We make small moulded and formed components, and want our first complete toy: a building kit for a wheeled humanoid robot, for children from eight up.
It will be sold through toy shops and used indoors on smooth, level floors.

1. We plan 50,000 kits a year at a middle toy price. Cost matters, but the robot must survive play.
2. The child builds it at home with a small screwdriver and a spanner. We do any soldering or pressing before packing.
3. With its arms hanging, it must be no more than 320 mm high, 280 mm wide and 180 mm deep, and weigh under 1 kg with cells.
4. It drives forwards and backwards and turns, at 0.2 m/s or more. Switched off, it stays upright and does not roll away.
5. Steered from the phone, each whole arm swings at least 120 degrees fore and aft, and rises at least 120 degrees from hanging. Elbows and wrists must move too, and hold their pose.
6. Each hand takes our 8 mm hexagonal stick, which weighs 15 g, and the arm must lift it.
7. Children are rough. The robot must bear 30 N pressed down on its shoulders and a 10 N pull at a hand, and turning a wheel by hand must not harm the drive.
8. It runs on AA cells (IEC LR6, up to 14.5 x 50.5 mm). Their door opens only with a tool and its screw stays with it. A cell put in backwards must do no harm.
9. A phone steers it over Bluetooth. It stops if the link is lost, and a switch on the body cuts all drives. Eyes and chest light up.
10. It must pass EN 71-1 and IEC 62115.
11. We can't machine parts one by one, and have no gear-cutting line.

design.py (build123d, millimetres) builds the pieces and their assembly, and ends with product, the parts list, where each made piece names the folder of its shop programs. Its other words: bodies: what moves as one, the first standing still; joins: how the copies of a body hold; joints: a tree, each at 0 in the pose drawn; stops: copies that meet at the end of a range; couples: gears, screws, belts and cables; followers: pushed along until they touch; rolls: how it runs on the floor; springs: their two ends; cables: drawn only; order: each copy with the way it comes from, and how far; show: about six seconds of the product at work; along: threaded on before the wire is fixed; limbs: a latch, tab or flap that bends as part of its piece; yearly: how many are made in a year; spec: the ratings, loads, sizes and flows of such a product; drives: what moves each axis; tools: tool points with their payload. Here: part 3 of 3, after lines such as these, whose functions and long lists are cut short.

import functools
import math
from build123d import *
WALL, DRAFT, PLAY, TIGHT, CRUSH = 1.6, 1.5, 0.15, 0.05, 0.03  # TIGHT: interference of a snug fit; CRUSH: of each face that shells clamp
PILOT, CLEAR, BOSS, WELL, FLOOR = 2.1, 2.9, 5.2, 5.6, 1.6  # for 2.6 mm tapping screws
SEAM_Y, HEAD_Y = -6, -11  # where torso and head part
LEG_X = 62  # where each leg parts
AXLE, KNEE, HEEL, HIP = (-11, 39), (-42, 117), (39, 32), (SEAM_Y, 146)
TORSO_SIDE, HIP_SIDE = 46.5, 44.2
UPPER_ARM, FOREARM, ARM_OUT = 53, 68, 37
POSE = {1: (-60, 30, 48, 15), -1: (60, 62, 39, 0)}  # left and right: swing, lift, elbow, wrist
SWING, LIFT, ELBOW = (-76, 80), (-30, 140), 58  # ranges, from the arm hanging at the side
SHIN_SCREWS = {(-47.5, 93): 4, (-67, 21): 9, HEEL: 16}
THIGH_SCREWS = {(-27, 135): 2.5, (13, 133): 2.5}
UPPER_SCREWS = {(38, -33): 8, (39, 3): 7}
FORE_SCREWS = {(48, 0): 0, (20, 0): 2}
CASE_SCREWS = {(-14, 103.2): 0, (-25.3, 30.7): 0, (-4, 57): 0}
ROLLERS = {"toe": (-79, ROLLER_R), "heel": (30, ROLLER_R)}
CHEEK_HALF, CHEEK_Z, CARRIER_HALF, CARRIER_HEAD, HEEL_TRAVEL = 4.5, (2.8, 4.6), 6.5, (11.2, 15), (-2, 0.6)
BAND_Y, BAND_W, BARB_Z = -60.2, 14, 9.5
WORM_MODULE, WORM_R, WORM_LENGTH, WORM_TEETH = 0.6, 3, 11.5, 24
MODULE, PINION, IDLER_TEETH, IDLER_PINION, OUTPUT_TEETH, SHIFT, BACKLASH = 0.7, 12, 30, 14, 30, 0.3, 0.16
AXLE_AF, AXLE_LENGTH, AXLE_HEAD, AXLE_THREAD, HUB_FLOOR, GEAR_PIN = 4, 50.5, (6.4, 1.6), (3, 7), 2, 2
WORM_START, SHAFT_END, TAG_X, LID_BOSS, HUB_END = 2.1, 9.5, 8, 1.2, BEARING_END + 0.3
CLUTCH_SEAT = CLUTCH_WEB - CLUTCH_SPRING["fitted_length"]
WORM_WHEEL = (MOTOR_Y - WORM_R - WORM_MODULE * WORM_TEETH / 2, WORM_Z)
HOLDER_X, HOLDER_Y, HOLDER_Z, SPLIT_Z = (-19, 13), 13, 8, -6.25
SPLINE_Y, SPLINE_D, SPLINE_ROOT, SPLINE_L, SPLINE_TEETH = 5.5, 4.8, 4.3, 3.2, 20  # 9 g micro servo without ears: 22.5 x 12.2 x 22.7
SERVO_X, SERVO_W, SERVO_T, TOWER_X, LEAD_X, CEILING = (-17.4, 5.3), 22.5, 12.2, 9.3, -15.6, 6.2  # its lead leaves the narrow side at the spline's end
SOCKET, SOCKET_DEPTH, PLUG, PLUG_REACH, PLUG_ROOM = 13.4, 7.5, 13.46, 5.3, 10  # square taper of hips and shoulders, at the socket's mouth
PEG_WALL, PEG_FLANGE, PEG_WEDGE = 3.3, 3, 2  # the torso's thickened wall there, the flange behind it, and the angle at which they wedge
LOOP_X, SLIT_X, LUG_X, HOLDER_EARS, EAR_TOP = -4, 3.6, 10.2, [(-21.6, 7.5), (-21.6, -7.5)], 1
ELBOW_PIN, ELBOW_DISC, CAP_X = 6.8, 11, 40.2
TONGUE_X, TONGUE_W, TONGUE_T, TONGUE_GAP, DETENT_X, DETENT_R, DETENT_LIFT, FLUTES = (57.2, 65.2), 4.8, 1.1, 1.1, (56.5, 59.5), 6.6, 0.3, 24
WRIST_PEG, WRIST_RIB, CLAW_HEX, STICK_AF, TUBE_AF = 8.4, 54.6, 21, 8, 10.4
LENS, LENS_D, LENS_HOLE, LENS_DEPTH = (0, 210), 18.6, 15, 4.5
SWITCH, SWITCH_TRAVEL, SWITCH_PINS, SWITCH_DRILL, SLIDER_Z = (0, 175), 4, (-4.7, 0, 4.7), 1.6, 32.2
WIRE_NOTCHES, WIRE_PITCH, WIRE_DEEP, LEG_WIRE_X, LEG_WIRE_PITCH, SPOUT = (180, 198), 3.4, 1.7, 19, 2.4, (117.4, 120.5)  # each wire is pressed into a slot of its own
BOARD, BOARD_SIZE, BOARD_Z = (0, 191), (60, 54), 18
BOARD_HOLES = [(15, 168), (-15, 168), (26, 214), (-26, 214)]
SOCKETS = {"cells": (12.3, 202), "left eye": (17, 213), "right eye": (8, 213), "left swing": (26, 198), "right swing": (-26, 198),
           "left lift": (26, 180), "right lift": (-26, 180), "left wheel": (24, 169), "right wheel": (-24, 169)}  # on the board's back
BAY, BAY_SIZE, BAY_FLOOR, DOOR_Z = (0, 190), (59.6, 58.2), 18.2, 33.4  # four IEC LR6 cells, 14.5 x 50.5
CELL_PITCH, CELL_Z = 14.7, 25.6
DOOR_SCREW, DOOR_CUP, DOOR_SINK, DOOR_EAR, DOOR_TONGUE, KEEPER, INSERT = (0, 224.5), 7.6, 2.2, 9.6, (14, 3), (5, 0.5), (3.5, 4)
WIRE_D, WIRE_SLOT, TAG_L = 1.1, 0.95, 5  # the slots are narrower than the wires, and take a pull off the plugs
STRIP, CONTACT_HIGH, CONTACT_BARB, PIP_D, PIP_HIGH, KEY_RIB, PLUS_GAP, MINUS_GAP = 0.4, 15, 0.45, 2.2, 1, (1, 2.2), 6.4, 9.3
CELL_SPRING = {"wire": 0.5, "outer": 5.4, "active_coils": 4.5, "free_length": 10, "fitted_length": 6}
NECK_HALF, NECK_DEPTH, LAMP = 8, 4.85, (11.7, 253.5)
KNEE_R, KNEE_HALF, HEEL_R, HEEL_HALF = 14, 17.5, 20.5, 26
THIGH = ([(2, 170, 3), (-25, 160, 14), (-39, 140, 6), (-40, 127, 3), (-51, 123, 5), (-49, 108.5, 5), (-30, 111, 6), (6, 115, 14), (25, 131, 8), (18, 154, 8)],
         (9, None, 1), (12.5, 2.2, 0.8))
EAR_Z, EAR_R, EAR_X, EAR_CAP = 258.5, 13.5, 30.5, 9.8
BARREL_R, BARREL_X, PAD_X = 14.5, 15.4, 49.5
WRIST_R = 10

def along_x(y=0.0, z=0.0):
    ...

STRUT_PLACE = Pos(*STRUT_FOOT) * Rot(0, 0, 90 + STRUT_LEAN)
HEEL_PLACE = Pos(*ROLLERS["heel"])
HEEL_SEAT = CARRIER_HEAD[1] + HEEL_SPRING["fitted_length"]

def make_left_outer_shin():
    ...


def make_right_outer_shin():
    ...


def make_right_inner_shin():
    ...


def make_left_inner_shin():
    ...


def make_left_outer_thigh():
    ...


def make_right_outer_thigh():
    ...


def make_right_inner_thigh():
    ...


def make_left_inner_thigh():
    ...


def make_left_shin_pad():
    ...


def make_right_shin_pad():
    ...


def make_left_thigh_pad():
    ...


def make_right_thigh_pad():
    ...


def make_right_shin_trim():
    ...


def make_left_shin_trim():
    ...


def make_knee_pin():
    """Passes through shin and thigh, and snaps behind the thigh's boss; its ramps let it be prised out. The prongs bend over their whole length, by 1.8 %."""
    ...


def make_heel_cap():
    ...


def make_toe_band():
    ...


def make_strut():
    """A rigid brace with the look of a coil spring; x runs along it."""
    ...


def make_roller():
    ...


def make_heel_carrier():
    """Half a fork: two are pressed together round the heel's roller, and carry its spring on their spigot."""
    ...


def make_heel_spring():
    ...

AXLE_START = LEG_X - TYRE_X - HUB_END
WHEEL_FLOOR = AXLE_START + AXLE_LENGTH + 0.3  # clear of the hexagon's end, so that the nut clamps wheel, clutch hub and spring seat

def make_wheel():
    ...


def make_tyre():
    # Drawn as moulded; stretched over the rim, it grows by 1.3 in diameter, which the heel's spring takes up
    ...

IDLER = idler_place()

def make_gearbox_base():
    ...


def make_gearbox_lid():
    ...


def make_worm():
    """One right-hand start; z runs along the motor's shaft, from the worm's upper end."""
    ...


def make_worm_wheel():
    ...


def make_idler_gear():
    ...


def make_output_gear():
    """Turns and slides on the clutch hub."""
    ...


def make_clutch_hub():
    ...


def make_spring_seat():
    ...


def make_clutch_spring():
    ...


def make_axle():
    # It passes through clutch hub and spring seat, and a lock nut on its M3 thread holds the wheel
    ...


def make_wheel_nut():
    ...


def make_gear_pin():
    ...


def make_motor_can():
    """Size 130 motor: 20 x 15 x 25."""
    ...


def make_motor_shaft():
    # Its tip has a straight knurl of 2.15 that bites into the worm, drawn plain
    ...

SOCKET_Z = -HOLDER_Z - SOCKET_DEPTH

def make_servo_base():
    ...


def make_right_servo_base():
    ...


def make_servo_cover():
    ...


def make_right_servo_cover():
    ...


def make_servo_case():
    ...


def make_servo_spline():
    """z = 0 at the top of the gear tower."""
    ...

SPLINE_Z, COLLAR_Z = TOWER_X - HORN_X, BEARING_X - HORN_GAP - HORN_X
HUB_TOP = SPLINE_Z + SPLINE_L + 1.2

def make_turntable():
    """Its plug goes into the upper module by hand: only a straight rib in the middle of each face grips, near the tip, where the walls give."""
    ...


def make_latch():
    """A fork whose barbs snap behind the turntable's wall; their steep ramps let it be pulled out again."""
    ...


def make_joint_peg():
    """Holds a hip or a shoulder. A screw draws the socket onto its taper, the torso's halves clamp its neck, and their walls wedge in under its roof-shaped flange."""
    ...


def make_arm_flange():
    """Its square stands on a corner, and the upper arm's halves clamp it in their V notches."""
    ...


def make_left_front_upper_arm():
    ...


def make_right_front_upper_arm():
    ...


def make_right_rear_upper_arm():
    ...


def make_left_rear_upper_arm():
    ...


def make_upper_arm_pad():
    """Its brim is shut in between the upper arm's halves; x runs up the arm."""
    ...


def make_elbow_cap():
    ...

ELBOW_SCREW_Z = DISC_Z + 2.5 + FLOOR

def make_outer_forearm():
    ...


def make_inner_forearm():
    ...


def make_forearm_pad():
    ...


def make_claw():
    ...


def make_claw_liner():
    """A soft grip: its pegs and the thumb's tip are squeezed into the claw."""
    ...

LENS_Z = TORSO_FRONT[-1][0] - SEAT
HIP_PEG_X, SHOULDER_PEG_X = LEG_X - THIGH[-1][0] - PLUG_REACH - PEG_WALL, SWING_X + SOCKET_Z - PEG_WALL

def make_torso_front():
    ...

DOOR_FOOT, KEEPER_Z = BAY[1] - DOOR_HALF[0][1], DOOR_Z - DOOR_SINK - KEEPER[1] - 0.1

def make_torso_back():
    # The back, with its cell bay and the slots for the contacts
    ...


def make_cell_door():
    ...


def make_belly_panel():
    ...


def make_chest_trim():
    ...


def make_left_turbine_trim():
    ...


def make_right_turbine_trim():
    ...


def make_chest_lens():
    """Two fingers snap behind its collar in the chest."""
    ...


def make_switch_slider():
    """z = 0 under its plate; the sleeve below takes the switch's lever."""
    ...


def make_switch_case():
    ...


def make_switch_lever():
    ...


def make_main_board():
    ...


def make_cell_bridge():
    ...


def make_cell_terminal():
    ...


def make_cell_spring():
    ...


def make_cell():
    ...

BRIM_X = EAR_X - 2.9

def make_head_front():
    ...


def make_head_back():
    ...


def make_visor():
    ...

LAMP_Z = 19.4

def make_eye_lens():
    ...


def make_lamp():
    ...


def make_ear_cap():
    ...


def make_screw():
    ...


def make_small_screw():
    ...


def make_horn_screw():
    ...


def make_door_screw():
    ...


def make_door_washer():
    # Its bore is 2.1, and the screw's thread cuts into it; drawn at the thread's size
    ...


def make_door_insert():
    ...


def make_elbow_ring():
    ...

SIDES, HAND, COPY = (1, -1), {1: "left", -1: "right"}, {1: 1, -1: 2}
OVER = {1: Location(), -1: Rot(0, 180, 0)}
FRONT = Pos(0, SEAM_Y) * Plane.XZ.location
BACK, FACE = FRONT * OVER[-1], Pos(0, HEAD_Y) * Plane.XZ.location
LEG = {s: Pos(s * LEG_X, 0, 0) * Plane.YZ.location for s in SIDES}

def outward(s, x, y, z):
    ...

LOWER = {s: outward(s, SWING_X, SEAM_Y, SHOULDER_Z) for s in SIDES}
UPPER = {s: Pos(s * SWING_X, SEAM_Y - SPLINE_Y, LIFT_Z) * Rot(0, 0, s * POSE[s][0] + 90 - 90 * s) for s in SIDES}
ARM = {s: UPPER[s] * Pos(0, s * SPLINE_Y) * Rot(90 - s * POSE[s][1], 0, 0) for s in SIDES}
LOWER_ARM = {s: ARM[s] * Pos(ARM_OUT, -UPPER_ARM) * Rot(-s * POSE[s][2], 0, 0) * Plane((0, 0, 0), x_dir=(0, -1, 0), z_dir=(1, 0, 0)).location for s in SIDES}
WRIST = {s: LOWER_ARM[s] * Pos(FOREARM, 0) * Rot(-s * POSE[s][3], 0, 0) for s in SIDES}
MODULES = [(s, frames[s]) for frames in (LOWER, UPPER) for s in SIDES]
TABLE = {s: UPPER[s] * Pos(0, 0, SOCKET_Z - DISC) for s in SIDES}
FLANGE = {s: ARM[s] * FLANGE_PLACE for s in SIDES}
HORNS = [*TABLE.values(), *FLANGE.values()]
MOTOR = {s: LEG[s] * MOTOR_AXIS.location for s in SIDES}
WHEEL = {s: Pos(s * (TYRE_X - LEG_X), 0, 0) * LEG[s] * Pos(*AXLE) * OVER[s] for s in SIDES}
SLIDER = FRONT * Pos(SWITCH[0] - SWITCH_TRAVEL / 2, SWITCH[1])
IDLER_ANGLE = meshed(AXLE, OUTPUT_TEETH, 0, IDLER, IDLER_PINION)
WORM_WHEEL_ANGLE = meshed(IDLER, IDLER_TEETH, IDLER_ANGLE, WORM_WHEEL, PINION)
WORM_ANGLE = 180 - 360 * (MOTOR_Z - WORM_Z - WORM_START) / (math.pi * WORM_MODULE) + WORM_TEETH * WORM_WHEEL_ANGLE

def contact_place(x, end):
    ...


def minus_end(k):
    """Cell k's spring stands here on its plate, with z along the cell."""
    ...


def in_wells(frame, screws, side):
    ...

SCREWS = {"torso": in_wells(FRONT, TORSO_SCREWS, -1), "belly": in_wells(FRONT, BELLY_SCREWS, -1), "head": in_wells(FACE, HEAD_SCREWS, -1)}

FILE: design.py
SMALL_SCREWS = {"board": [FRONT * Pos(*at, BOARD_Z) * OVER[-1] for at in BOARD_HOLES]} | {k: [m * Pos(*at, EAR_TOP) for at in HOLDER_EARS] for k, (_, m) in enumerate(MODULES, 1)}
for s in SIDES:
    SCREWS |= {(s, "shin"): in_wells(LEG[s], SHIN_SCREWS, -s), (s, "thigh"): in_wells(LEG[s], THIGH_SCREWS, -s), (s, "gearbox"): in_wells(LEG[s], CASE_SCREWS, -1),
               (s, "hip"): [LEG[s] * Pos(*HIP, s * (WALL - THIGH[-1][0])) * OVER[s]], (s, "shoulder"): [LOWER[s] * Pos(0, 0, SOCKET_Z + PLUG_REACH + FLOOR)],
               (s, "upper arm"): in_wells(ARM[s], UPPER_SCREWS, -s), (s, "forearm"): in_wells(LOWER_ARM[s], FORE_SCREWS, -1),
               (s, "elbow"): [LOWER_ARM[s] * Pos(0, 0, -ELBOW_SCREW_Z) * OVER[-1]]}


def copies(make, places):
    piece = make()
    return [place * piece for place in places]


def each(frames, place=Location()):
    return [frame * place for frame in frames.values()]


if __name__ == "__main__":
    assembly = Compound(children=[
        FRONT * make_torso_front(),  # Torso front-1
        BACK * make_torso_back(),  # Torso back-1
        FRONT * make_belly_panel(),  # Belly panel-1
        FRONT * make_chest_trim(),  # Chest trim-1
        FRONT * make_left_turbine_trim(),  # Left turbine trim-1
        FRONT * make_right_turbine_trim(),  # Right turbine trim-1
        FRONT * Pos(*LENS, LENS_Z) * make_chest_lens(),  # Chest lens-1
        FRONT * Pos(*BOARD, BOARD_Z) * make_main_board(),  # Main board-1
        FRONT * Pos(*SWITCH, BOARD_Z + 1.6) * make_switch_case(),  # Switch case-1
        SLIDER * Pos(0, 0, BOARD_Z + 1.6) * make_switch_lever(),  # Switch lever-1
        SLIDER * Pos(0, 0, SLIDER_Z) * make_switch_slider(),  # Switch slider-1
        BACK * make_cell_door(),  # Cell door-1
        BACK * Pos(*DOOR_SCREW, DOOR_Z + WALL - DOOR_SINK) * make_door_screw(),  # Door screw-1
        BACK * Pos(*DOOR_SCREW, KEEPER_Z + 0.05) * make_door_washer(),  # Door washer-1
        BACK * Pos(*DOOR_SCREW, KEEPER_Z) * make_door_insert(),  # Door insert-1
        *copies(make_cell, [minus_end(k) * Pos(0, 0, CELL_SPRING["fitted_length"]) for k in range(4)]),  # Cell
        *copies(make_cell_spring, [minus_end(k) for k in range(4)]),  # Cell spring
        *copies(make_cell_bridge, [contact_place(-CELL_PITCH, -1), contact_place(0, 1), contact_place(CELL_PITCH, -1)]),  # Cell bridge
        *copies(make_cell_terminal, [contact_place(-s * 1.5 * CELL_PITCH, 1) for s in SIDES]),  # Cell terminal
        FACE * make_head_front(),  # Head front-1
        FACE * OVER[-1] * make_head_back(),  # Head back-1
        FACE * make_visor(),  # Visor-1
        FACE * make_eye_lens(),  # Eye lens-1
        *copies(make_lamp, [FACE * Pos(s * LAMP[0], LAMP[1], LAMP_Z - 1) for s in SIDES]),  # Eye lamp
        *copies(make_ear_cap, [outward(s, BRIM_X, HEAD_Y, EAR_Z) for s in SIDES]),  # Ear cap

        *copies(make_joint_peg, [outward(s, HIP_PEG_X, *HIP) for s in SIDES] + each(LOWER, Pos(0, 0, SOCKET_Z - PEG_WALL))),  # Joint peg
        LEG[1] * make_left_outer_shin(),  # Left outer shin-1
        LEG[1] * make_left_inner_shin(),  # Left inner shin-1
        LEG[-1] * make_right_outer_shin(),  # Right outer shin-1
        LEG[-1] * make_right_inner_shin(),  # Right inner shin-1
        LEG[1] * make_left_outer_thigh(),  # Left outer thigh-1
        LEG[1] * make_left_inner_thigh(),  # Left inner thigh-1
        LEG[-1] * make_right_outer_thigh(),  # Right outer thigh-1
        LEG[-1] * make_right_inner_thigh(),  # Right inner thigh-1
        LEG[1] * make_left_shin_pad(),  # Left shin pad-1
        LEG[-1] * make_right_shin_pad(),  # Right shin pad-1
        LEG[1] * make_left_thigh_pad(),  # Left thigh pad-1
        LEG[-1] * make_right_thigh_pad(),  # Right thigh pad-1
        LEG[1] * make_left_shin_trim(),  # Left shin trim-1
        LEG[-1] * make_right_shin_trim(),  # Right shin trim-1
        *copies(make_knee_pin, [LEG[s] * Pos(*KNEE, k * KNEE_HALF) * OVER[k] for k in SIDES for s in SIDES]),  # Knee pin
        *copies(make_heel_cap, [LEG[s] * Pos(*HEEL, -s * HEEL_HALF) * OVER[-s] for s in SIDES]),  # Heel cap
        *copies(make_toe_band, [Pos(s * LEG_X, BAND_Y) * Plane.XZ.location for s in SIDES]),  # Toe band
        *copies(make_strut, each(LEG, STRUT_PLACE * Rot(90, 0, 0))),  # Strut
        *copies(make_roller, each(LEG, Pos(*ROLLERS["toe"])) + each(LEG, HEEL_PLACE)),  # Roller
        *copies(make_heel_carrier, [LEG[s] * HEEL_PLACE * OVER[k * s] for k in SIDES for s in SIDES]),  # Heel carrier
        *copies(make_heel_spring, each(LEG, HEEL_PLACE * Pos(0, CARRIER_HEAD[1]) * Rot(-90, 0, 0))),  # Heel spring
        *copies(make_wheel, WHEEL.values()),  # Wheel
        *copies(make_tyre, WHEEL.values()),  # Tyre
        *copies(make_axle, each(WHEEL, Pos(0, 0, AXLE_START) * Rot(0, 0, 30))),  # Axle
        *copies(make_wheel_nut, each(WHEEL, Pos(0, 0, WHEEL_FLOOR + HUB_FLOOR))),  # Wheel nut
        *copies(make_gearbox_base, each(LEG)),  # Gearbox base
        *copies(make_gearbox_lid, each(LEG)),  # Gearbox lid
        *copies(make_output_gear, each(LEG, Pos(*AXLE))),  # Output gear
        *copies(make_clutch_hub, each(LEG, Pos(*AXLE))),  # Clutch hub
        *copies(make_clutch_spring, each(LEG, Pos(*AXLE, CLUTCH_SEAT))),  # Clutch spring
        *copies(make_spring_seat, each(LEG, Pos(*AXLE))),  # Spring seat
        *copies(make_idler_gear, each(LEG, Pos(*IDLER) * Rot(0, 0, IDLER_ANGLE))),  # Idler gear
        *copies(make_worm_wheel, each(LEG, Pos(*WORM_WHEEL) * Rot(0, 0, WORM_WHEEL_ANGLE))),  # Worm wheel
        *copies(make_worm, each(MOTOR, Pos(0, 0, WORM_START) * Rot(0, 0, WORM_ANGLE))),  # Worm
        *copies(make_gear_pin, each(LEG, Pos(*IDLER, -9.9)) + each(LEG, Pos(*WORM_WHEEL, -9.9))),  # Gear pin
        *copies(make_motor_can, MOTOR.values()),  # Motor can
        *copies(make_motor_shaft, MOTOR.values()),  # Motor shaft
        *copies(make_servo_base, [LOWER[1], UPPER[1]]),  # Servo base
        *copies(make_right_servo_base, [LOWER[-1], UPPER[-1]]),  # Right servo base
        *copies(make_servo_cover, [LOWER[1], UPPER[1]]),  # Servo cover
        *copies(make_right_servo_cover, [LOWER[-1], UPPER[-1]]),  # Right servo cover
        *copies(make_servo_case, [module * Rot(90 - 90 * s, 0, 0) for s, module in MODULES]),  # Servo case
        *copies(make_servo_spline, [horn * Pos(0, 0, SPLINE_Z) for horn in HORNS]),  # Servo spline
        *copies(make_horn_screw, [horn * Pos(0, 0, HUB_TOP) for horn in HORNS]),  # Horn screw
        *copies(make_turntable, TABLE.values()),  # Turntable
        *copies(make_latch, UPPER.values()),  # Latch
        *copies(make_arm_flange, FLANGE.values()),  # Arm flange
        ARM[1] * make_left_front_upper_arm(),  # Left front upper arm-1
        ARM[1] * make_left_rear_upper_arm(),  # Left rear upper arm-1
        ARM[-1] * make_right_front_upper_arm(),  # Right front upper arm-1
        ARM[-1] * make_right_rear_upper_arm(),  # Right rear upper arm-1
        *copies(make_upper_arm_pad, each(ARM, Pos(PAD_X, 0) * along_x().location)),  # Upper arm pad
        *copies(make_elbow_cap, each(LOWER_ARM, Pos(0, 0, CAP_X - ARM_OUT))),  # Elbow cap
        *copies(make_elbow_ring, each(LOWER_ARM, Pos(0, 0, CAP_X - ARM_OUT + 0.3))),  # Elbow ring
        *copies(make_outer_forearm, LOWER_ARM.values()),  # Outer forearm
        *copies(make_inner_forearm, each(LOWER_ARM, Rot(180, 0, 0))),  # Inner forearm
        *copies(make_forearm_pad, LOWER_ARM.values()),  # Forearm pad
        *copies(make_claw, WRIST.values()),  # Claw
        *copies(make_claw_liner, WRIST.values()),  # Claw liner
        *copies(make_screw, sum(SCREWS.values(), [])),  # Screw
        *copies(make_small_screw, sum(SMALL_SCREWS.values(), [])),  # Small screw
    ])


# ---------------------------------------------------------------- the product

def spot(frame, *at):
    return [round(v, 3) for v in (frame * Pos(*at)).position]


def way(frame, *direction):
    return [round(v, 5) for v in (frame * Pos(*direction)).position - frame.position]


def numbered(name, table):
    count = iter(range(1, 99))
    return {key: [f"{name}-{next(count)}" for _ in places] for key, places in table.items()}


SCREW, SMALL = numbered("Screw", SCREWS), numbered("Small screw", SMALL_SCREWS)
WHITE, DARK, BLACK, ORANGE, RED, BLUE = "#f0f0f3 plastic", "#45403b plastic", "#161414 plastic", "#f7900a plastic", "#d4241f plastic", "#35b8f2 plastic"
HANDED = lambda *names: [f"{hand} {name}" for name in names for hand in ("Left", "Right")]
MADE = [("ABS", WHITE, ["Torso front", "Torso back", "Belly panel", "Cell door", "Head front", "Head back", "Outer forearm", "Inner forearm",
                        *HANDED("outer shin", "inner shin", "outer thigh", "inner thigh", "front upper arm", "rear upper arm")]),
        ("ABS", DARK, ["Switch slider", "Ear cap", "Joint peg", "Heel cap", "Toe band", "Wheel",
                       "Upper arm pad", "Elbow cap", "Forearm pad", "Claw", *HANDED("shin pad", "thigh pad")]),
        ("ABS", BLACK, ["Visor", "Strut"]), ("ABS", ORANGE, ["Chest trim", *HANDED("turbine trim", "shin trim")]),
        ("PA6-GF30", DARK, ["Servo base", "Servo cover", "Right servo base", "Right servo cover", "Turntable", "Arm flange"]),
        ("PC", BLUE, ["Chest lens", "Eye lens"]), ("TPE", ORANGE, ["Tyre", "Claw liner"]), ("acetal (POM)", RED, ["Latch"]), ("acetal (POM)", BLACK, ["Roller", "Gearbox base", "Gearbox lid"]), ("acetal (POM)", DARK, ["Knee pin"]),
        ("acetal (POM)", "white plastic", ["Worm", "Idler gear"]), ("PA6", "white plastic", ["Worm wheel", "Output gear", "Clutch hub", "Spring seat"]), ("PA6", BLACK, ["Heel carrier"]),
        ("spring steel", "steel", ["Clutch spring"]), ("stainless steel 304", "steel", ["Heel spring"]), ("spring steel", "nickel", ["Cell spring"]),
        ("cold-heading steel C10C", "zinc steel", ["Axle"]), ("steel DC01", "nickel", ["Cell bridge", "Cell terminal"]), ("FR4", "green", ["Main board"])]
SERVO = {"bought": "micro servo 9 g without ears, with 170 degrees of travel, potentiometer, slip clutch and stall cut-off after 5 s, 4.8 to 6 V, 0.18 N m, 0.6 A stalled", "material": "PA6"}
GEAR_MOTOR = {"bought": "DC motor size 130, 6 V, 9600 rpm, 4.5 mN m and 0.9 A stalled, with knurled shaft and built-in suppression capacitor", "material": "steel", "finish": "zinc steel"}
SLIDE_SWITCH = {"bought": "slide switch SPDT, 30 V 0.3 A, 4 mm travel", "material": "PA6"}
pieces = {name: {"folder": name.lower().replace(" ", "_"), "material": material, "finish": finish} for material, finish, names in MADE for name in names}
pieces["Axle"]["threads"] = [{"male": True, "d": AXLE_THREAD[0], "pitch": 0.5, "from": [0, 0, AXLE_LENGTH + AXLE_THREAD[1]], "to": [0, 0, AXLE_LENGTH + 0.5]}]
pieces |= {"Wheel nut": {"bought": "ISO10511 M3", "finish": "blackened steel"}, "Screw": {"bought": "TAPPING 2.6x8"}, "Small screw": {"bought": "TAPPING 2.2x6.5"}, "Horn screw": {"bought": "ISO7045 M2x5"}, "Gear pin": {"bought": "ISO2338 2x20"},
           "Elbow ring": {"bought": "ORING 14x1.5"}, "Cell": {"bought": "CELL AA", "grams": 23}, "Eye lamp": {"bought": "LED 3", "finish": BLUE},
           "Door screw": {"bought": "ISO7045 M2.5x6"}, "Door insert": {"bought": "INSERT M2.5x4"},
           "Door washer": {"bought": "retaining washer for M2.5 screws, nylon", "material": "PA6", "finish": "white plastic", "grams": 0.01},
           "Servo case": SERVO | {"grams": 8.5, "finish": BLACK},
           "Servo spline": SERVO | {"grams": 0.5, "finish": "white plastic", "threads": [{"male": False, "d": 2, "pitch": 0.4, "from": [0, 0, SPLINE_L], "to": [0, 0, -2.5]}]},
           "Motor can": GEAR_MOTOR | {"grams": 16.3}, "Motor shaft": GEAR_MOTOR | {"grams": 0.7},
           "Switch case": SLIDE_SWITCH | {"grams": 1, "finish": "zinc steel"}, "Switch lever": SLIDE_SWITCH | {"grams": 0.1, "finish": BLACK}}


def put(names, source=None, travel=20, **more):
    return {"put": [names] if isinstance(names, str) else names} | ({"from": source, "travel": travel} if source else {}) | more


def group(name, *steps):
    return {"group": name, "steps": list(steps)}


def hinge(name, on, frame, axis, **more):
    return {"name": name, "type": "hinge", "on": on, "moves": name, "at": spot(frame, 0, 0, 0), "axis": way(frame, *axis)} | more


AHEAD, BEHIND, ABOVE, BELOW = [0, -1, 0], [0, 1, 0], [0, 0, 1], [0, 0, -1]
bodies = {"frame": ["Torso front-1"], "switch": ["Switch slider-1", "Switch lever-1"]}
joints = [{"name": "switch", "type": "slide", "on": "frame", "moves": "switch", "at": spot(SLIDER, 0, 0, SLIDER_Z), "axis": [1, 0, 0], "range": [0, SWITCH_TRAVEL],
           "holds_by": ["Switch lever-1", "Switch case-1"]}]
stops = [{"joint": "switch", "at": at, "between": ["Switch lever-1", "Switch case-1"]} for at in (0, SWITCH_TRAVEL)]
joins = [[name, "Torso front-1", "press"] for name in ("Chest trim-1", "Left turbine trim-1", "Right turbine trim-1")] + [["Chest lens-1", "Torso front-1", "snap"]]
joins += [["Switch case-1", "Main board-1", "solder"], ["Visor-1", "Head front-1", "press"], ["Eye lens-1", "Head front-1", "press"]]
MINUS_PLATES = ["Cell terminal-1", "Cell bridge-1", "Cell bridge-2", "Cell bridge-3"]
joins += [[f"Cell spring-{k}", plate, "solder"] for k, plate in enumerate(MINUS_PLATES, 1)] + [["Door insert-1", "Torso back-1", "press"], ["Door washer-1", "Door screw-1", "press"]]
couples, drives, tools, subassemblies, springs, limbs, followers = [], [], [], [], [], [], []

for s in SIDES:
    hand, n, out, inward, lid = HAND[s], COPY[s], [s, 0, 0], [-s, 0, 0], [-1, 0, 0]
    one = lambda *names, k=n: [f"{name}-{k}" for name in names]
    own = lambda name: f"{hand.title()} {name}-1"
    holder = lambda name, k: f"Servo {name}-{k}" if s > 0 else f"Right servo {name}-{k}"  # k: 1 below, 2 above
    (swing, lift, elbow, _), carrier, heel = POSE[s], [f"Heel carrier-{n}", f"Heel carrier-{n + 2}"], LEG[s] * HEEL_PLACE
    bodies |= {f"{hand} wheel": one("Wheel", "Tyre", "Axle", "Wheel nut", "Output gear", "Clutch hub", "Clutch spring", "Spring seat"), f"{hand} idler": one("Idler gear"), f"{hand} worm wheel": one("Worm wheel"),
               f"{hand} rotor": one("Motor shaft", "Worm"), f"{hand} toe": one("Roller"), f"{hand} heel": one("Roller", k=n + 2), f"{hand} carrier": carrier,
               f"{hand} swing": one("Servo spline", "Horn screw", "Turntable", "Latch") + [holder("base", 2), holder("cover", 2), f"Servo case-{n + 2}", *SMALL[n + 2]],
               f"{hand} lift": [own("front upper arm"), own("rear upper arm"), *one("Arm flange", "Upper arm pad"), *one("Servo spline", "Horn screw", k=n + 2), *SCREW[s, "upper arm"]],
               f"{hand} elbow": one("Outer forearm", "Inner forearm", "Forearm pad", "Elbow cap", "Elbow ring") + SCREW[s, "forearm"] + SCREW[s, "elbow"],
               f"{hand} wrist": one("Claw", "Claw liner")}
    joints += [hinge(f"{hand} {name}", "frame", LEG[s] * Pos(*at), (0, 0, 1)) for name, at in (("wheel", AXLE), ("idler", IDLER), ("worm wheel", WORM_WHEEL), ("toe", ROLLERS["toe"]))]
    joints += [hinge(f"{hand} rotor", "frame", MOTOR[s], (0, 0, 1)),
               hinge(f"{hand} carrier", "frame", heel * Pos(0, CARRIER_HEAD[0]), (0, 1, 0), type="slide", range=list(HEEL_TRAVEL), lifted=True), hinge(f"{hand} heel", f"{hand} carrier", heel, (0, 0, 1)),
               hinge(f"{hand} swing", "frame", TABLE[s], (0, 0, s), range=[v - swing for v in SWING]),
               hinge(f"{hand} lift", f"{hand} swing", FLANGE[s], (0, 0, -s), range=[v - lift for v in LIFT]),
               hinge(f"{hand} elbow", f"{hand} lift", LOWER_ARM[s], (0, 0, -s), range=[-ELBOW - elbow, ELBOW - elbow], after={f"{hand} lift": 90 - lift},
                     holds_by=[f"Elbow ring-{n}", own("front upper arm")]),
               hinge(f"{hand} wrist", f"{hand} elbow", WRIST[s], (-s, 0, 0), holds_by=one("Inner forearm", "Claw"))]
    limbs.append({"name": f"{hand} tongue", "of": f"Inner forearm-{n}", "box": [[TONGUE_X[0] - 0.5, -TONGUE_W / 2 - 0.5, 5], [TONGUE_X[1], TONGUE_W / 2 + 0.5, 12]],
                  "at": spot(LOWER_ARM[s], TONGUE_X[1], 0, TONGUE_T / 2 - WRIST_R), "axis": way(LOWER_ARM[s], 0, -1, 0), "range": [0, 4]})
    followers.append({"joint": f"{hand} tongue", "between": [f"{hand} tongue", f"Claw-{n}"], "toward": -1})
    springs += [{"copy": f"Heel spring-{n}", "from": [f"{hand} carrier", spot(heel, 0, CARRIER_HEAD[1], 0)], "to": ["frame", spot(heel, 0, HEEL_SEAT, 0)]}]
    stops += [{"joint": f"{hand} carrier", "at": at, "between": [carrier[0], own("outer shin")]} for at in HEEL_TRAVEL]
    stops += [{"joint": f"{hand} elbow", "at": k * ELBOW - elbow, "between": [f"Outer forearm-{n}", own(f"{half} upper arm")]} for k, half in ((1, "front"), (-1, "rear"))]
    couples += [{"follows": f"{hand} idler", "drive": f"{hand} wheel", "ratio": -OUTPUT_TEETH / IDLER_PINION, "between": one("Idler gear", "Output gear")},
                {"follows": f"{hand} worm wheel", "drive": f"{hand} idler", "ratio": -IDLER_TEETH / PINION, "between": one("Worm wheel", "Idler gear")},
                {"follows": f"{hand} rotor", "drive": f"{hand} worm wheel", "ratio": WORM_TEETH, "between": one("Worm", "Worm wheel")}]
    # Servos: 0.18 N m stalled, against 0.05 for arm and stick. Their clutches slip under more torque, and the holders' bearings take every other load.
    # Wheel: 4.5 mN m x 128.6 x 0.35 efficiency = 0.20 N m stalled, and 9600 / 128.6 = 75 rpm
    drives += [{"joint": f"{hand} wheel", "by": one("Motor can", "Motor shaft"), "rated": 0.072, "peak": 0.2, "speed": 448},
               *({"joint": f"{hand} {name}", "by": one("Servo case", "Servo spline", k=k), "rated": 0.12, "peak": 0.18, "speed": 120} for name, k in (("swing", n), ("lift", n + 2)))]
    tools.append({"on": f"Claw-{n}", "at": spot(WRIST[s], CLAW_HEX, 0, 14), "payload_kg": 0.015})
    joins += [[*pair, "press"] for pair in (one("Worm", "Motor shaft"), one("Axle", "Clutch hub"), one("Axle", "Spring seat"), one("Tyre", "Wheel"), one("Claw liner", "Claw"),
                                            [f"Eye lamp-{n}", "Eye lens-1"], carrier, [f"Turntable-{n}", holder("base", 2)], *([f"Gear pin-{k}", f"Gearbox base-{n}"] for k in (n, n + 2)),
                                            one("Forearm pad", "Outer forearm"), [own("shin pad"), own("outer shin")], [own("thigh pad"), own("outer thigh")],
                                            [own("shin trim"), own("inner shin")], [f"Heel cap-{n}", own("inner shin")])]
    joins += [[*pair, "snap"] for pair in ([f"Knee pin-{n}", own("outer thigh" if s > 0 else "inner thigh")], [f"Knee pin-{n + 2}", own("inner thigh" if s > 0 else "outer thigh")])]
    joins += [*([f"Toe band-{n}", own(f"{side} shin"), "snap"] for side in ("outer", "inner")), [*one("Latch", "Turntable"), "snap"], *([holder("cover", k), holder("base", k), "snap"] for k in (1, 2))]
    servo = lambda k, horn, to: group(f"servo {k}", put(one("Servo case", "Servo spline", k=k)), put(f"{horn}-{n}", to), put(f"Horn screw-{k}", to))
    shut = lambda k, level, frame: [put(names, way(frame, 0, 0, 1)) for names in (f"@servo {k}", holder("cover", level), SMALL[k])]
    rear, across, palm_side = way(ARM[s], 0, 0, -s), way(LOWER_ARM[s], 0, 0, 1), way(LOWER_ARM[s], 0, 0, -1)
    subassemblies += [
        group(f"{hand} motor", put(one("Motor can", "Motor shaft")), put(one("Worm"), BELOW)),
        group(f"{hand} gearbox", put(one("Gearbox base")), put([f"Gear pin-{n}", f"Gear pin-{n + 2}"], lid),
              *(put(name, lid, 30) for name in one("Idler gear", "Worm wheel", "Clutch hub", "Output gear", "Clutch spring", "Spring seat")),
              put(f"@{hand} motor", lid, 30), put(one("Gearbox lid"), lid), put(SCREW[s, "gearbox"], lid), put(one("Axle"), inward, 62)),
        group(f"{hand} thigh", put(own("inner thigh")), put(one("Joint peg"), inward), put(SCREW[s, "hip"], out), put(one("Strut"), out), put(own("outer thigh"), out),
              put(SCREW[s, "thigh"], inward, 25), put(own("thigh pad"), out)),
        group(f"{hand} wheel", put(one("Wheel")), put(one("Tyre"), out, 30)),
        group(f"{hand} heel", put(carrier[0]), put(f"Roller-{n + 2}", inward), put(carrier[1], inward), put(one("Heel spring"), ABOVE)),
        group(f"{hand} leg", put(own("outer shin")), put(f"@{hand} gearbox", inward, 60), put(f"@{hand} thigh", inward, 40), put(one("Roller"), inward), put(f"@{hand} heel", inward),
              put(own("inner shin"), inward, 50), put(SCREW[s, "shin"], inward, 50), put(one("Toe band"), ABOVE, 36), put(one("Knee pin"), [1, 0, 0]), put(f"Knee pin-{n + 2}", lid),
              put([f"Heel cap-{n}", own("shin trim")], inward), put(own("shin pad"), out), put(f"@{hand} wheel", out, 40), put(one("Wheel nut"), out)),
        servo(n, "Turntable", ABOVE), servo(n + 2, "Arm flange", across),
        group(f"{hand} shoulder", put(holder("base", 1)), put(f"Joint peg-{n + 2}", inward), put(SCREW[s, "shoulder"], out), *shut(n, 1, LOWER[s])),
        group(f"{hand} claw", put(one("Claw")), put(one("Claw liner"), way(WRIST[s], 0, 0, -1), 40)),
        group(f"{hand} forearm", put(one("Outer forearm")), put(f"@{hand} claw", palm_side, 40), put(one("Inner forearm"), palm_side), put(SCREW[s, "forearm"], palm_side, 25), put(one("Forearm pad"), across)),
        group(f"{hand} elbow cap", put(one("Elbow cap")), put(one("Elbow ring"), palm_side)),
        group(f"{hand} arm", put(holder("base", 2)), *shut(n + 2, 2, UPPER[s]), put(own("front upper arm"), way(ARM[s], 0, 0, s), 30),
              put(one("Upper arm pad"), rear, 25), put(own("rear upper arm"), rear, 30), put(SCREW[s, "upper arm"], rear, 35), put(f"@{hand} forearm", palm_side, 40),
              put(f"@{hand} elbow cap", across), put(SCREW[s, "elbow"], palm_side))]

order = [
    *subassemblies,
    group("eyes", put("Eye lens-1"), put(["Eye lamp-1", "Eye lamp-2"], BEHIND)),
    group("head", put("Head front-1"), put("@eyes", BEHIND, 30), put("Visor-1", AHEAD), put(["Ear cap-1", "Ear cap-2"], BEHIND, 25), put("Head back-1", BEHIND), put(SCREW["head"], BEHIND, 40)),
    group("board", put("Main board-1"), put(["Switch case-1", "Switch lever-1"], AHEAD)),
    *(group(f"contact {k}", put(plate), put(f"Cell spring-{k}", way(minus_end(k - 1), 0, 0, 1))) for k, plate in enumerate(MINUS_PLATES, 1)),
    group("back", put("Torso back-1"), *(put(name, BEHIND, 25) for name in ("@contact 1", "@contact 2", "@contact 3", "@contact 4", "Cell terminal-2", "Door insert-1"))),
    put("Torso front-1"), put(["Chest trim-1", "Left turbine trim-1", "Right turbine trim-1"], AHEAD), put("Chest lens-1", AHEAD), put("Belly panel-1", BEHIND, 40), put(SCREW["belly"], BEHIND),
    put("Switch slider-1", BEHIND, 40), put("@board", BEHIND, 35), put(SMALL["board"], BEHIND, 25),  # slider and lever both pushed to the off end
    put("@head", BEHIND, 45),  # head, legs and shoulders wedge in their notches
    *(put(f"@{hand} {part}", BEHIND, 40) for part in ("leg", "shoulder") for hand in HAND.values()),
    *(step for s in SIDES for step in (put(f"@{HAND[s]} arm", ABOVE, 12), put(f"Latch-{COPY[s]}", way(UPPER[s], -1, 0, 0), 12))),
    put("@back", BEHIND, 40), put(SCREW["torso"], BEHIND, 60),  # once every lead is plugged in and pressed into its slot
    put([f"Cell-{k}" for k in (1, 2, 3, 4)], BEHIND), put("Door washer-1", BEHIND),
    put("Cell door-1", turn={"at": spot(BACK, 0, DOOR_FOOT - 0.2, DOOR_Z), "axis": [-1, 0, 0], "angle": 8}, path=[[0, 0.45, 3.3], [0, 20, 0]]), put("Door screw-1", BEHIND)]

# Supply: four AA cells, 6 V, about 1 A at work and 4.2 A with all six motors stalled, through the 10 A plug J1, the resettable fuse F1 (2.6 A held), and two 6.7 A transistors:
# Q1 guards against reverse polarity and Q2 is the main switch, so that the slide switch SW1 carries only its gate current.
# Rail +6V: four servos (0.6 A each, stalled; a blocked one switches its motor off), each behind a resettable fuse of 0.5 A that trips at 1 A, half of what its plug bears;
# and the double bridge U3 (TB6612, 1.2 A a motor), with a resettable fuse of 0.35 A in each motor's lead, which a stall (0.9 A) trips in seconds.
# The controller starts the motors one after another, on ramps, and pauses when it reads under 4.8 V on the rail.
# Rail +3V3: regulator U2, 250 mA, for the Bluetooth controller U1, the chest lamp and the eyes (5 mA each).
# Wheel motors: U3's outputs A and B, a red and black pair each. Servos: a pulse output of U1 each, three wires; each holds its own potentiometer.
# Each servo's black wire ends on its plug's ground pin. The cells' leads lie in a loop, so that they can be plugged in while the back is held off.
# Eyes: one output of U1, a pair each. The switch cuts all drives. All wires are 26 AWG, the cells' 22 AWG, and end in keyed JST plugs.
# Each wire is gripped in its slot in the torso's seam, and knotted inside the gearbox's notch. Knots and plugs are not drawn


def wire(colour, *through, d=WIRE_D):
    return {"d": d, "finish": f"{colour} plastic", "through": [[body, [round(v, 2) for v in at], [round(v, 3) for v in Vector(to).normalized()]] for body, at, to in through]}


def on(body, frame, at, to):
    return body, spot(frame, *at), way(frame, *to)


def fixed(at, to):
    return "frame", at, to


def plug(socket, dx=0.0, dz=0.0):
    x, z = SOCKETS[socket]
    return [fixed((x + dx, SEAM_Y - BOARD_Z + out, z + dz), AHEAD) for out in (6, 0)]


cables = []
for s in SIDES:
    hand, seam = HAND[s], SEAM_Y - WIRE_DEEP
    for k, (lower, upper_) in zip((1, 0, -1), (("green", "black"), ("red", "red"), ("black", "white"))):
        lead = lambda body, frame: [on(body, frame, (LEAD_X, s * (SERVO_W / 2 + 1), 1.3 * k), (-0.5, s, 0)), on(body, frame, (HOLDER_X[0] - 1.5, s * 14.3, 1.3 * k), (-1, -0.15 * s, 0))]
        entry = lambda z: [fixed((s * (TORSO_SIDE + dx), seam, z - WIRE_PITCH * k), (-s, 0, 0)) for dx in (1, -4)]
        below = [fixed((s * (59 + 0.8 * k), -12, 202 - 2.6 * k), (-0.7 * s, 0.6, -0.8))]
        half_twist = fixed((s * 33, seam - 1 - 1.3 * k, WIRE_NOTCHES[1]), (-s, -0.3, 0.3 * k))
        cables.append(wire(lower, *lead("frame", LOWER[s]), *below, *entry(WIRE_NOTCHES[1]), half_twist, *plug(f"{hand} swing", dz=2 * k)))
        slack = ([fixed((50, 17, 267 + 1.3 * k), (-1, -0.5, 0)), fixed((38 - 1.3 * k, 8, 261), (0, 0.2, -1))] if s > 0 else
                 [fixed((-37, -28 - 1.3 * k, 260), BELOW), fixed((-37, -18, 254.5 - 1.3 * k), BEHIND)])
        loop = [*slack, fixed((s * 45, 16, 253.5 - 1.3 * k), (s, 0.7, -0.4)), fixed((s * (54 + 1.3 * k), 19, 234), (0.3 * s, 0, -1)), fixed((s * (64 + 1.3 * k), 10, 198), (0, -0.5, -1))]
        cables.append(wire(upper_, *lead(f"{hand} swing", UPPER[s]), *loop, *entry(WIRE_NOTCHES[0]), *plug(f"{hand} lift", dz=-2 * k)))
    for k, colour in ((1, "red"), (-1, "black")):
        belly, tag = s * (LEG_WIRE_X - k * LEG_WIRE_PITCH / 2), (k * TAG_X, 0, -27.5)
        inside = [on("frame", MOTOR[s], tag, (1, -0.2, -1))] if k > 0 else [on("frame", MOTOR[s], tag, (1, 0.6, -0.5)), on("frame", MOTOR[s], (0, 2.6, -28.4), (1, 0, 0))]
        cables.append(wire(colour, *inside, fixed((s * LEG_X - 0.65 * k, -2.5, 101), BEHIND), fixed((s * 55, 8 + 1.3 * k, 92 - k), (-s, 0, -0.5)),
                           fixed((s * (31 - 2 * k), 1 + k, 96 - 2 * k), (-s, -0.4, 0.9)), fixed((belly, seam, 115), ABOVE), fixed((belly, seam, 128), ABOVE),
                           fixed((s * (21 - k), SEAM_Y - 2, 156), ABOVE), *plug(f"{hand} wheel", dx=-s * k)))
        neck = s * (2.2 + 0.7 * k)
        cables.append(wire(colour, on("frame", FACE, (s * (LAMP[0] + 1.27 * k), LAMP[1], LAMP_Z - 5), (0, 0, -1)), fixed((neck, HEAD_Y, 243), BELOW), fixed((neck, HEAD_Y, 230), BELOW),
                           *plug(f"{hand} eye", dx=k)))
    spare = [fixed((-21 * s, -1 + s, 208), BELOW), fixed((4 - 8 * s, 3 + s, 171 + 3 * s), (s, 0, 0)), fixed((9 + 5 * s, -3, 193), ABOVE)]
    cables.append(wire("red" if s > 0 else "black", on("frame", contact_place(s * 1.5 * CELL_PITCH, 1), (0, -TAG_L, STRIP / 2), (0, -1, 0)), *spare, *plug("cells", dx=1.98 * s), d=1.5))

product = {
    "name": "AIRO wheeled humanoid robot kit", "yearly": 50000,
    "pieces": pieces, "bodies": bodies, "joins": joins, "joints": joints, "stops": stops, "couples": couples, "drives": drives, "tools": tools, "cables": cables, "order": order,
    "springs": springs, "limbs": limbs, "followers": followers,
    "rolls": {"along": AHEAD, "wheels": [[f"{HAND[s]} {joint}", f"{piece}-{COPY[s] + k}"] for joint, piece, k in (("wheel", "Tyre", 0), ("toe", "Roller", 0), ("heel", "Roller", 2)) for s in SIDES]},
    "show": [{"move": {"switch": SWITCH_TRAVEL}, "seconds": 0.3}, {"light": True, "seconds": 0.3},
             {"move": {"left swing": 60, "right swing": -60, "left lift": -10, "right lift": -42, "roll": 120}, "seconds": 1.6},
             {"move": {"left lift": 95, "right lift": 60}, "seconds": 1.3}, {"move": {"left swing": 120, "right swing": -113, "left lift": 35, "right lift": -22, "roll": 40}, "seconds": 1.3},
             {"move": {"left swing": 0, "right swing": 0, "left lift": 0, "right lift": 0, "roll": 0}, "seconds": 1.4}],
    "spec": {"grams": 780, "volts": 6, "size": [None, None, 280]},
}
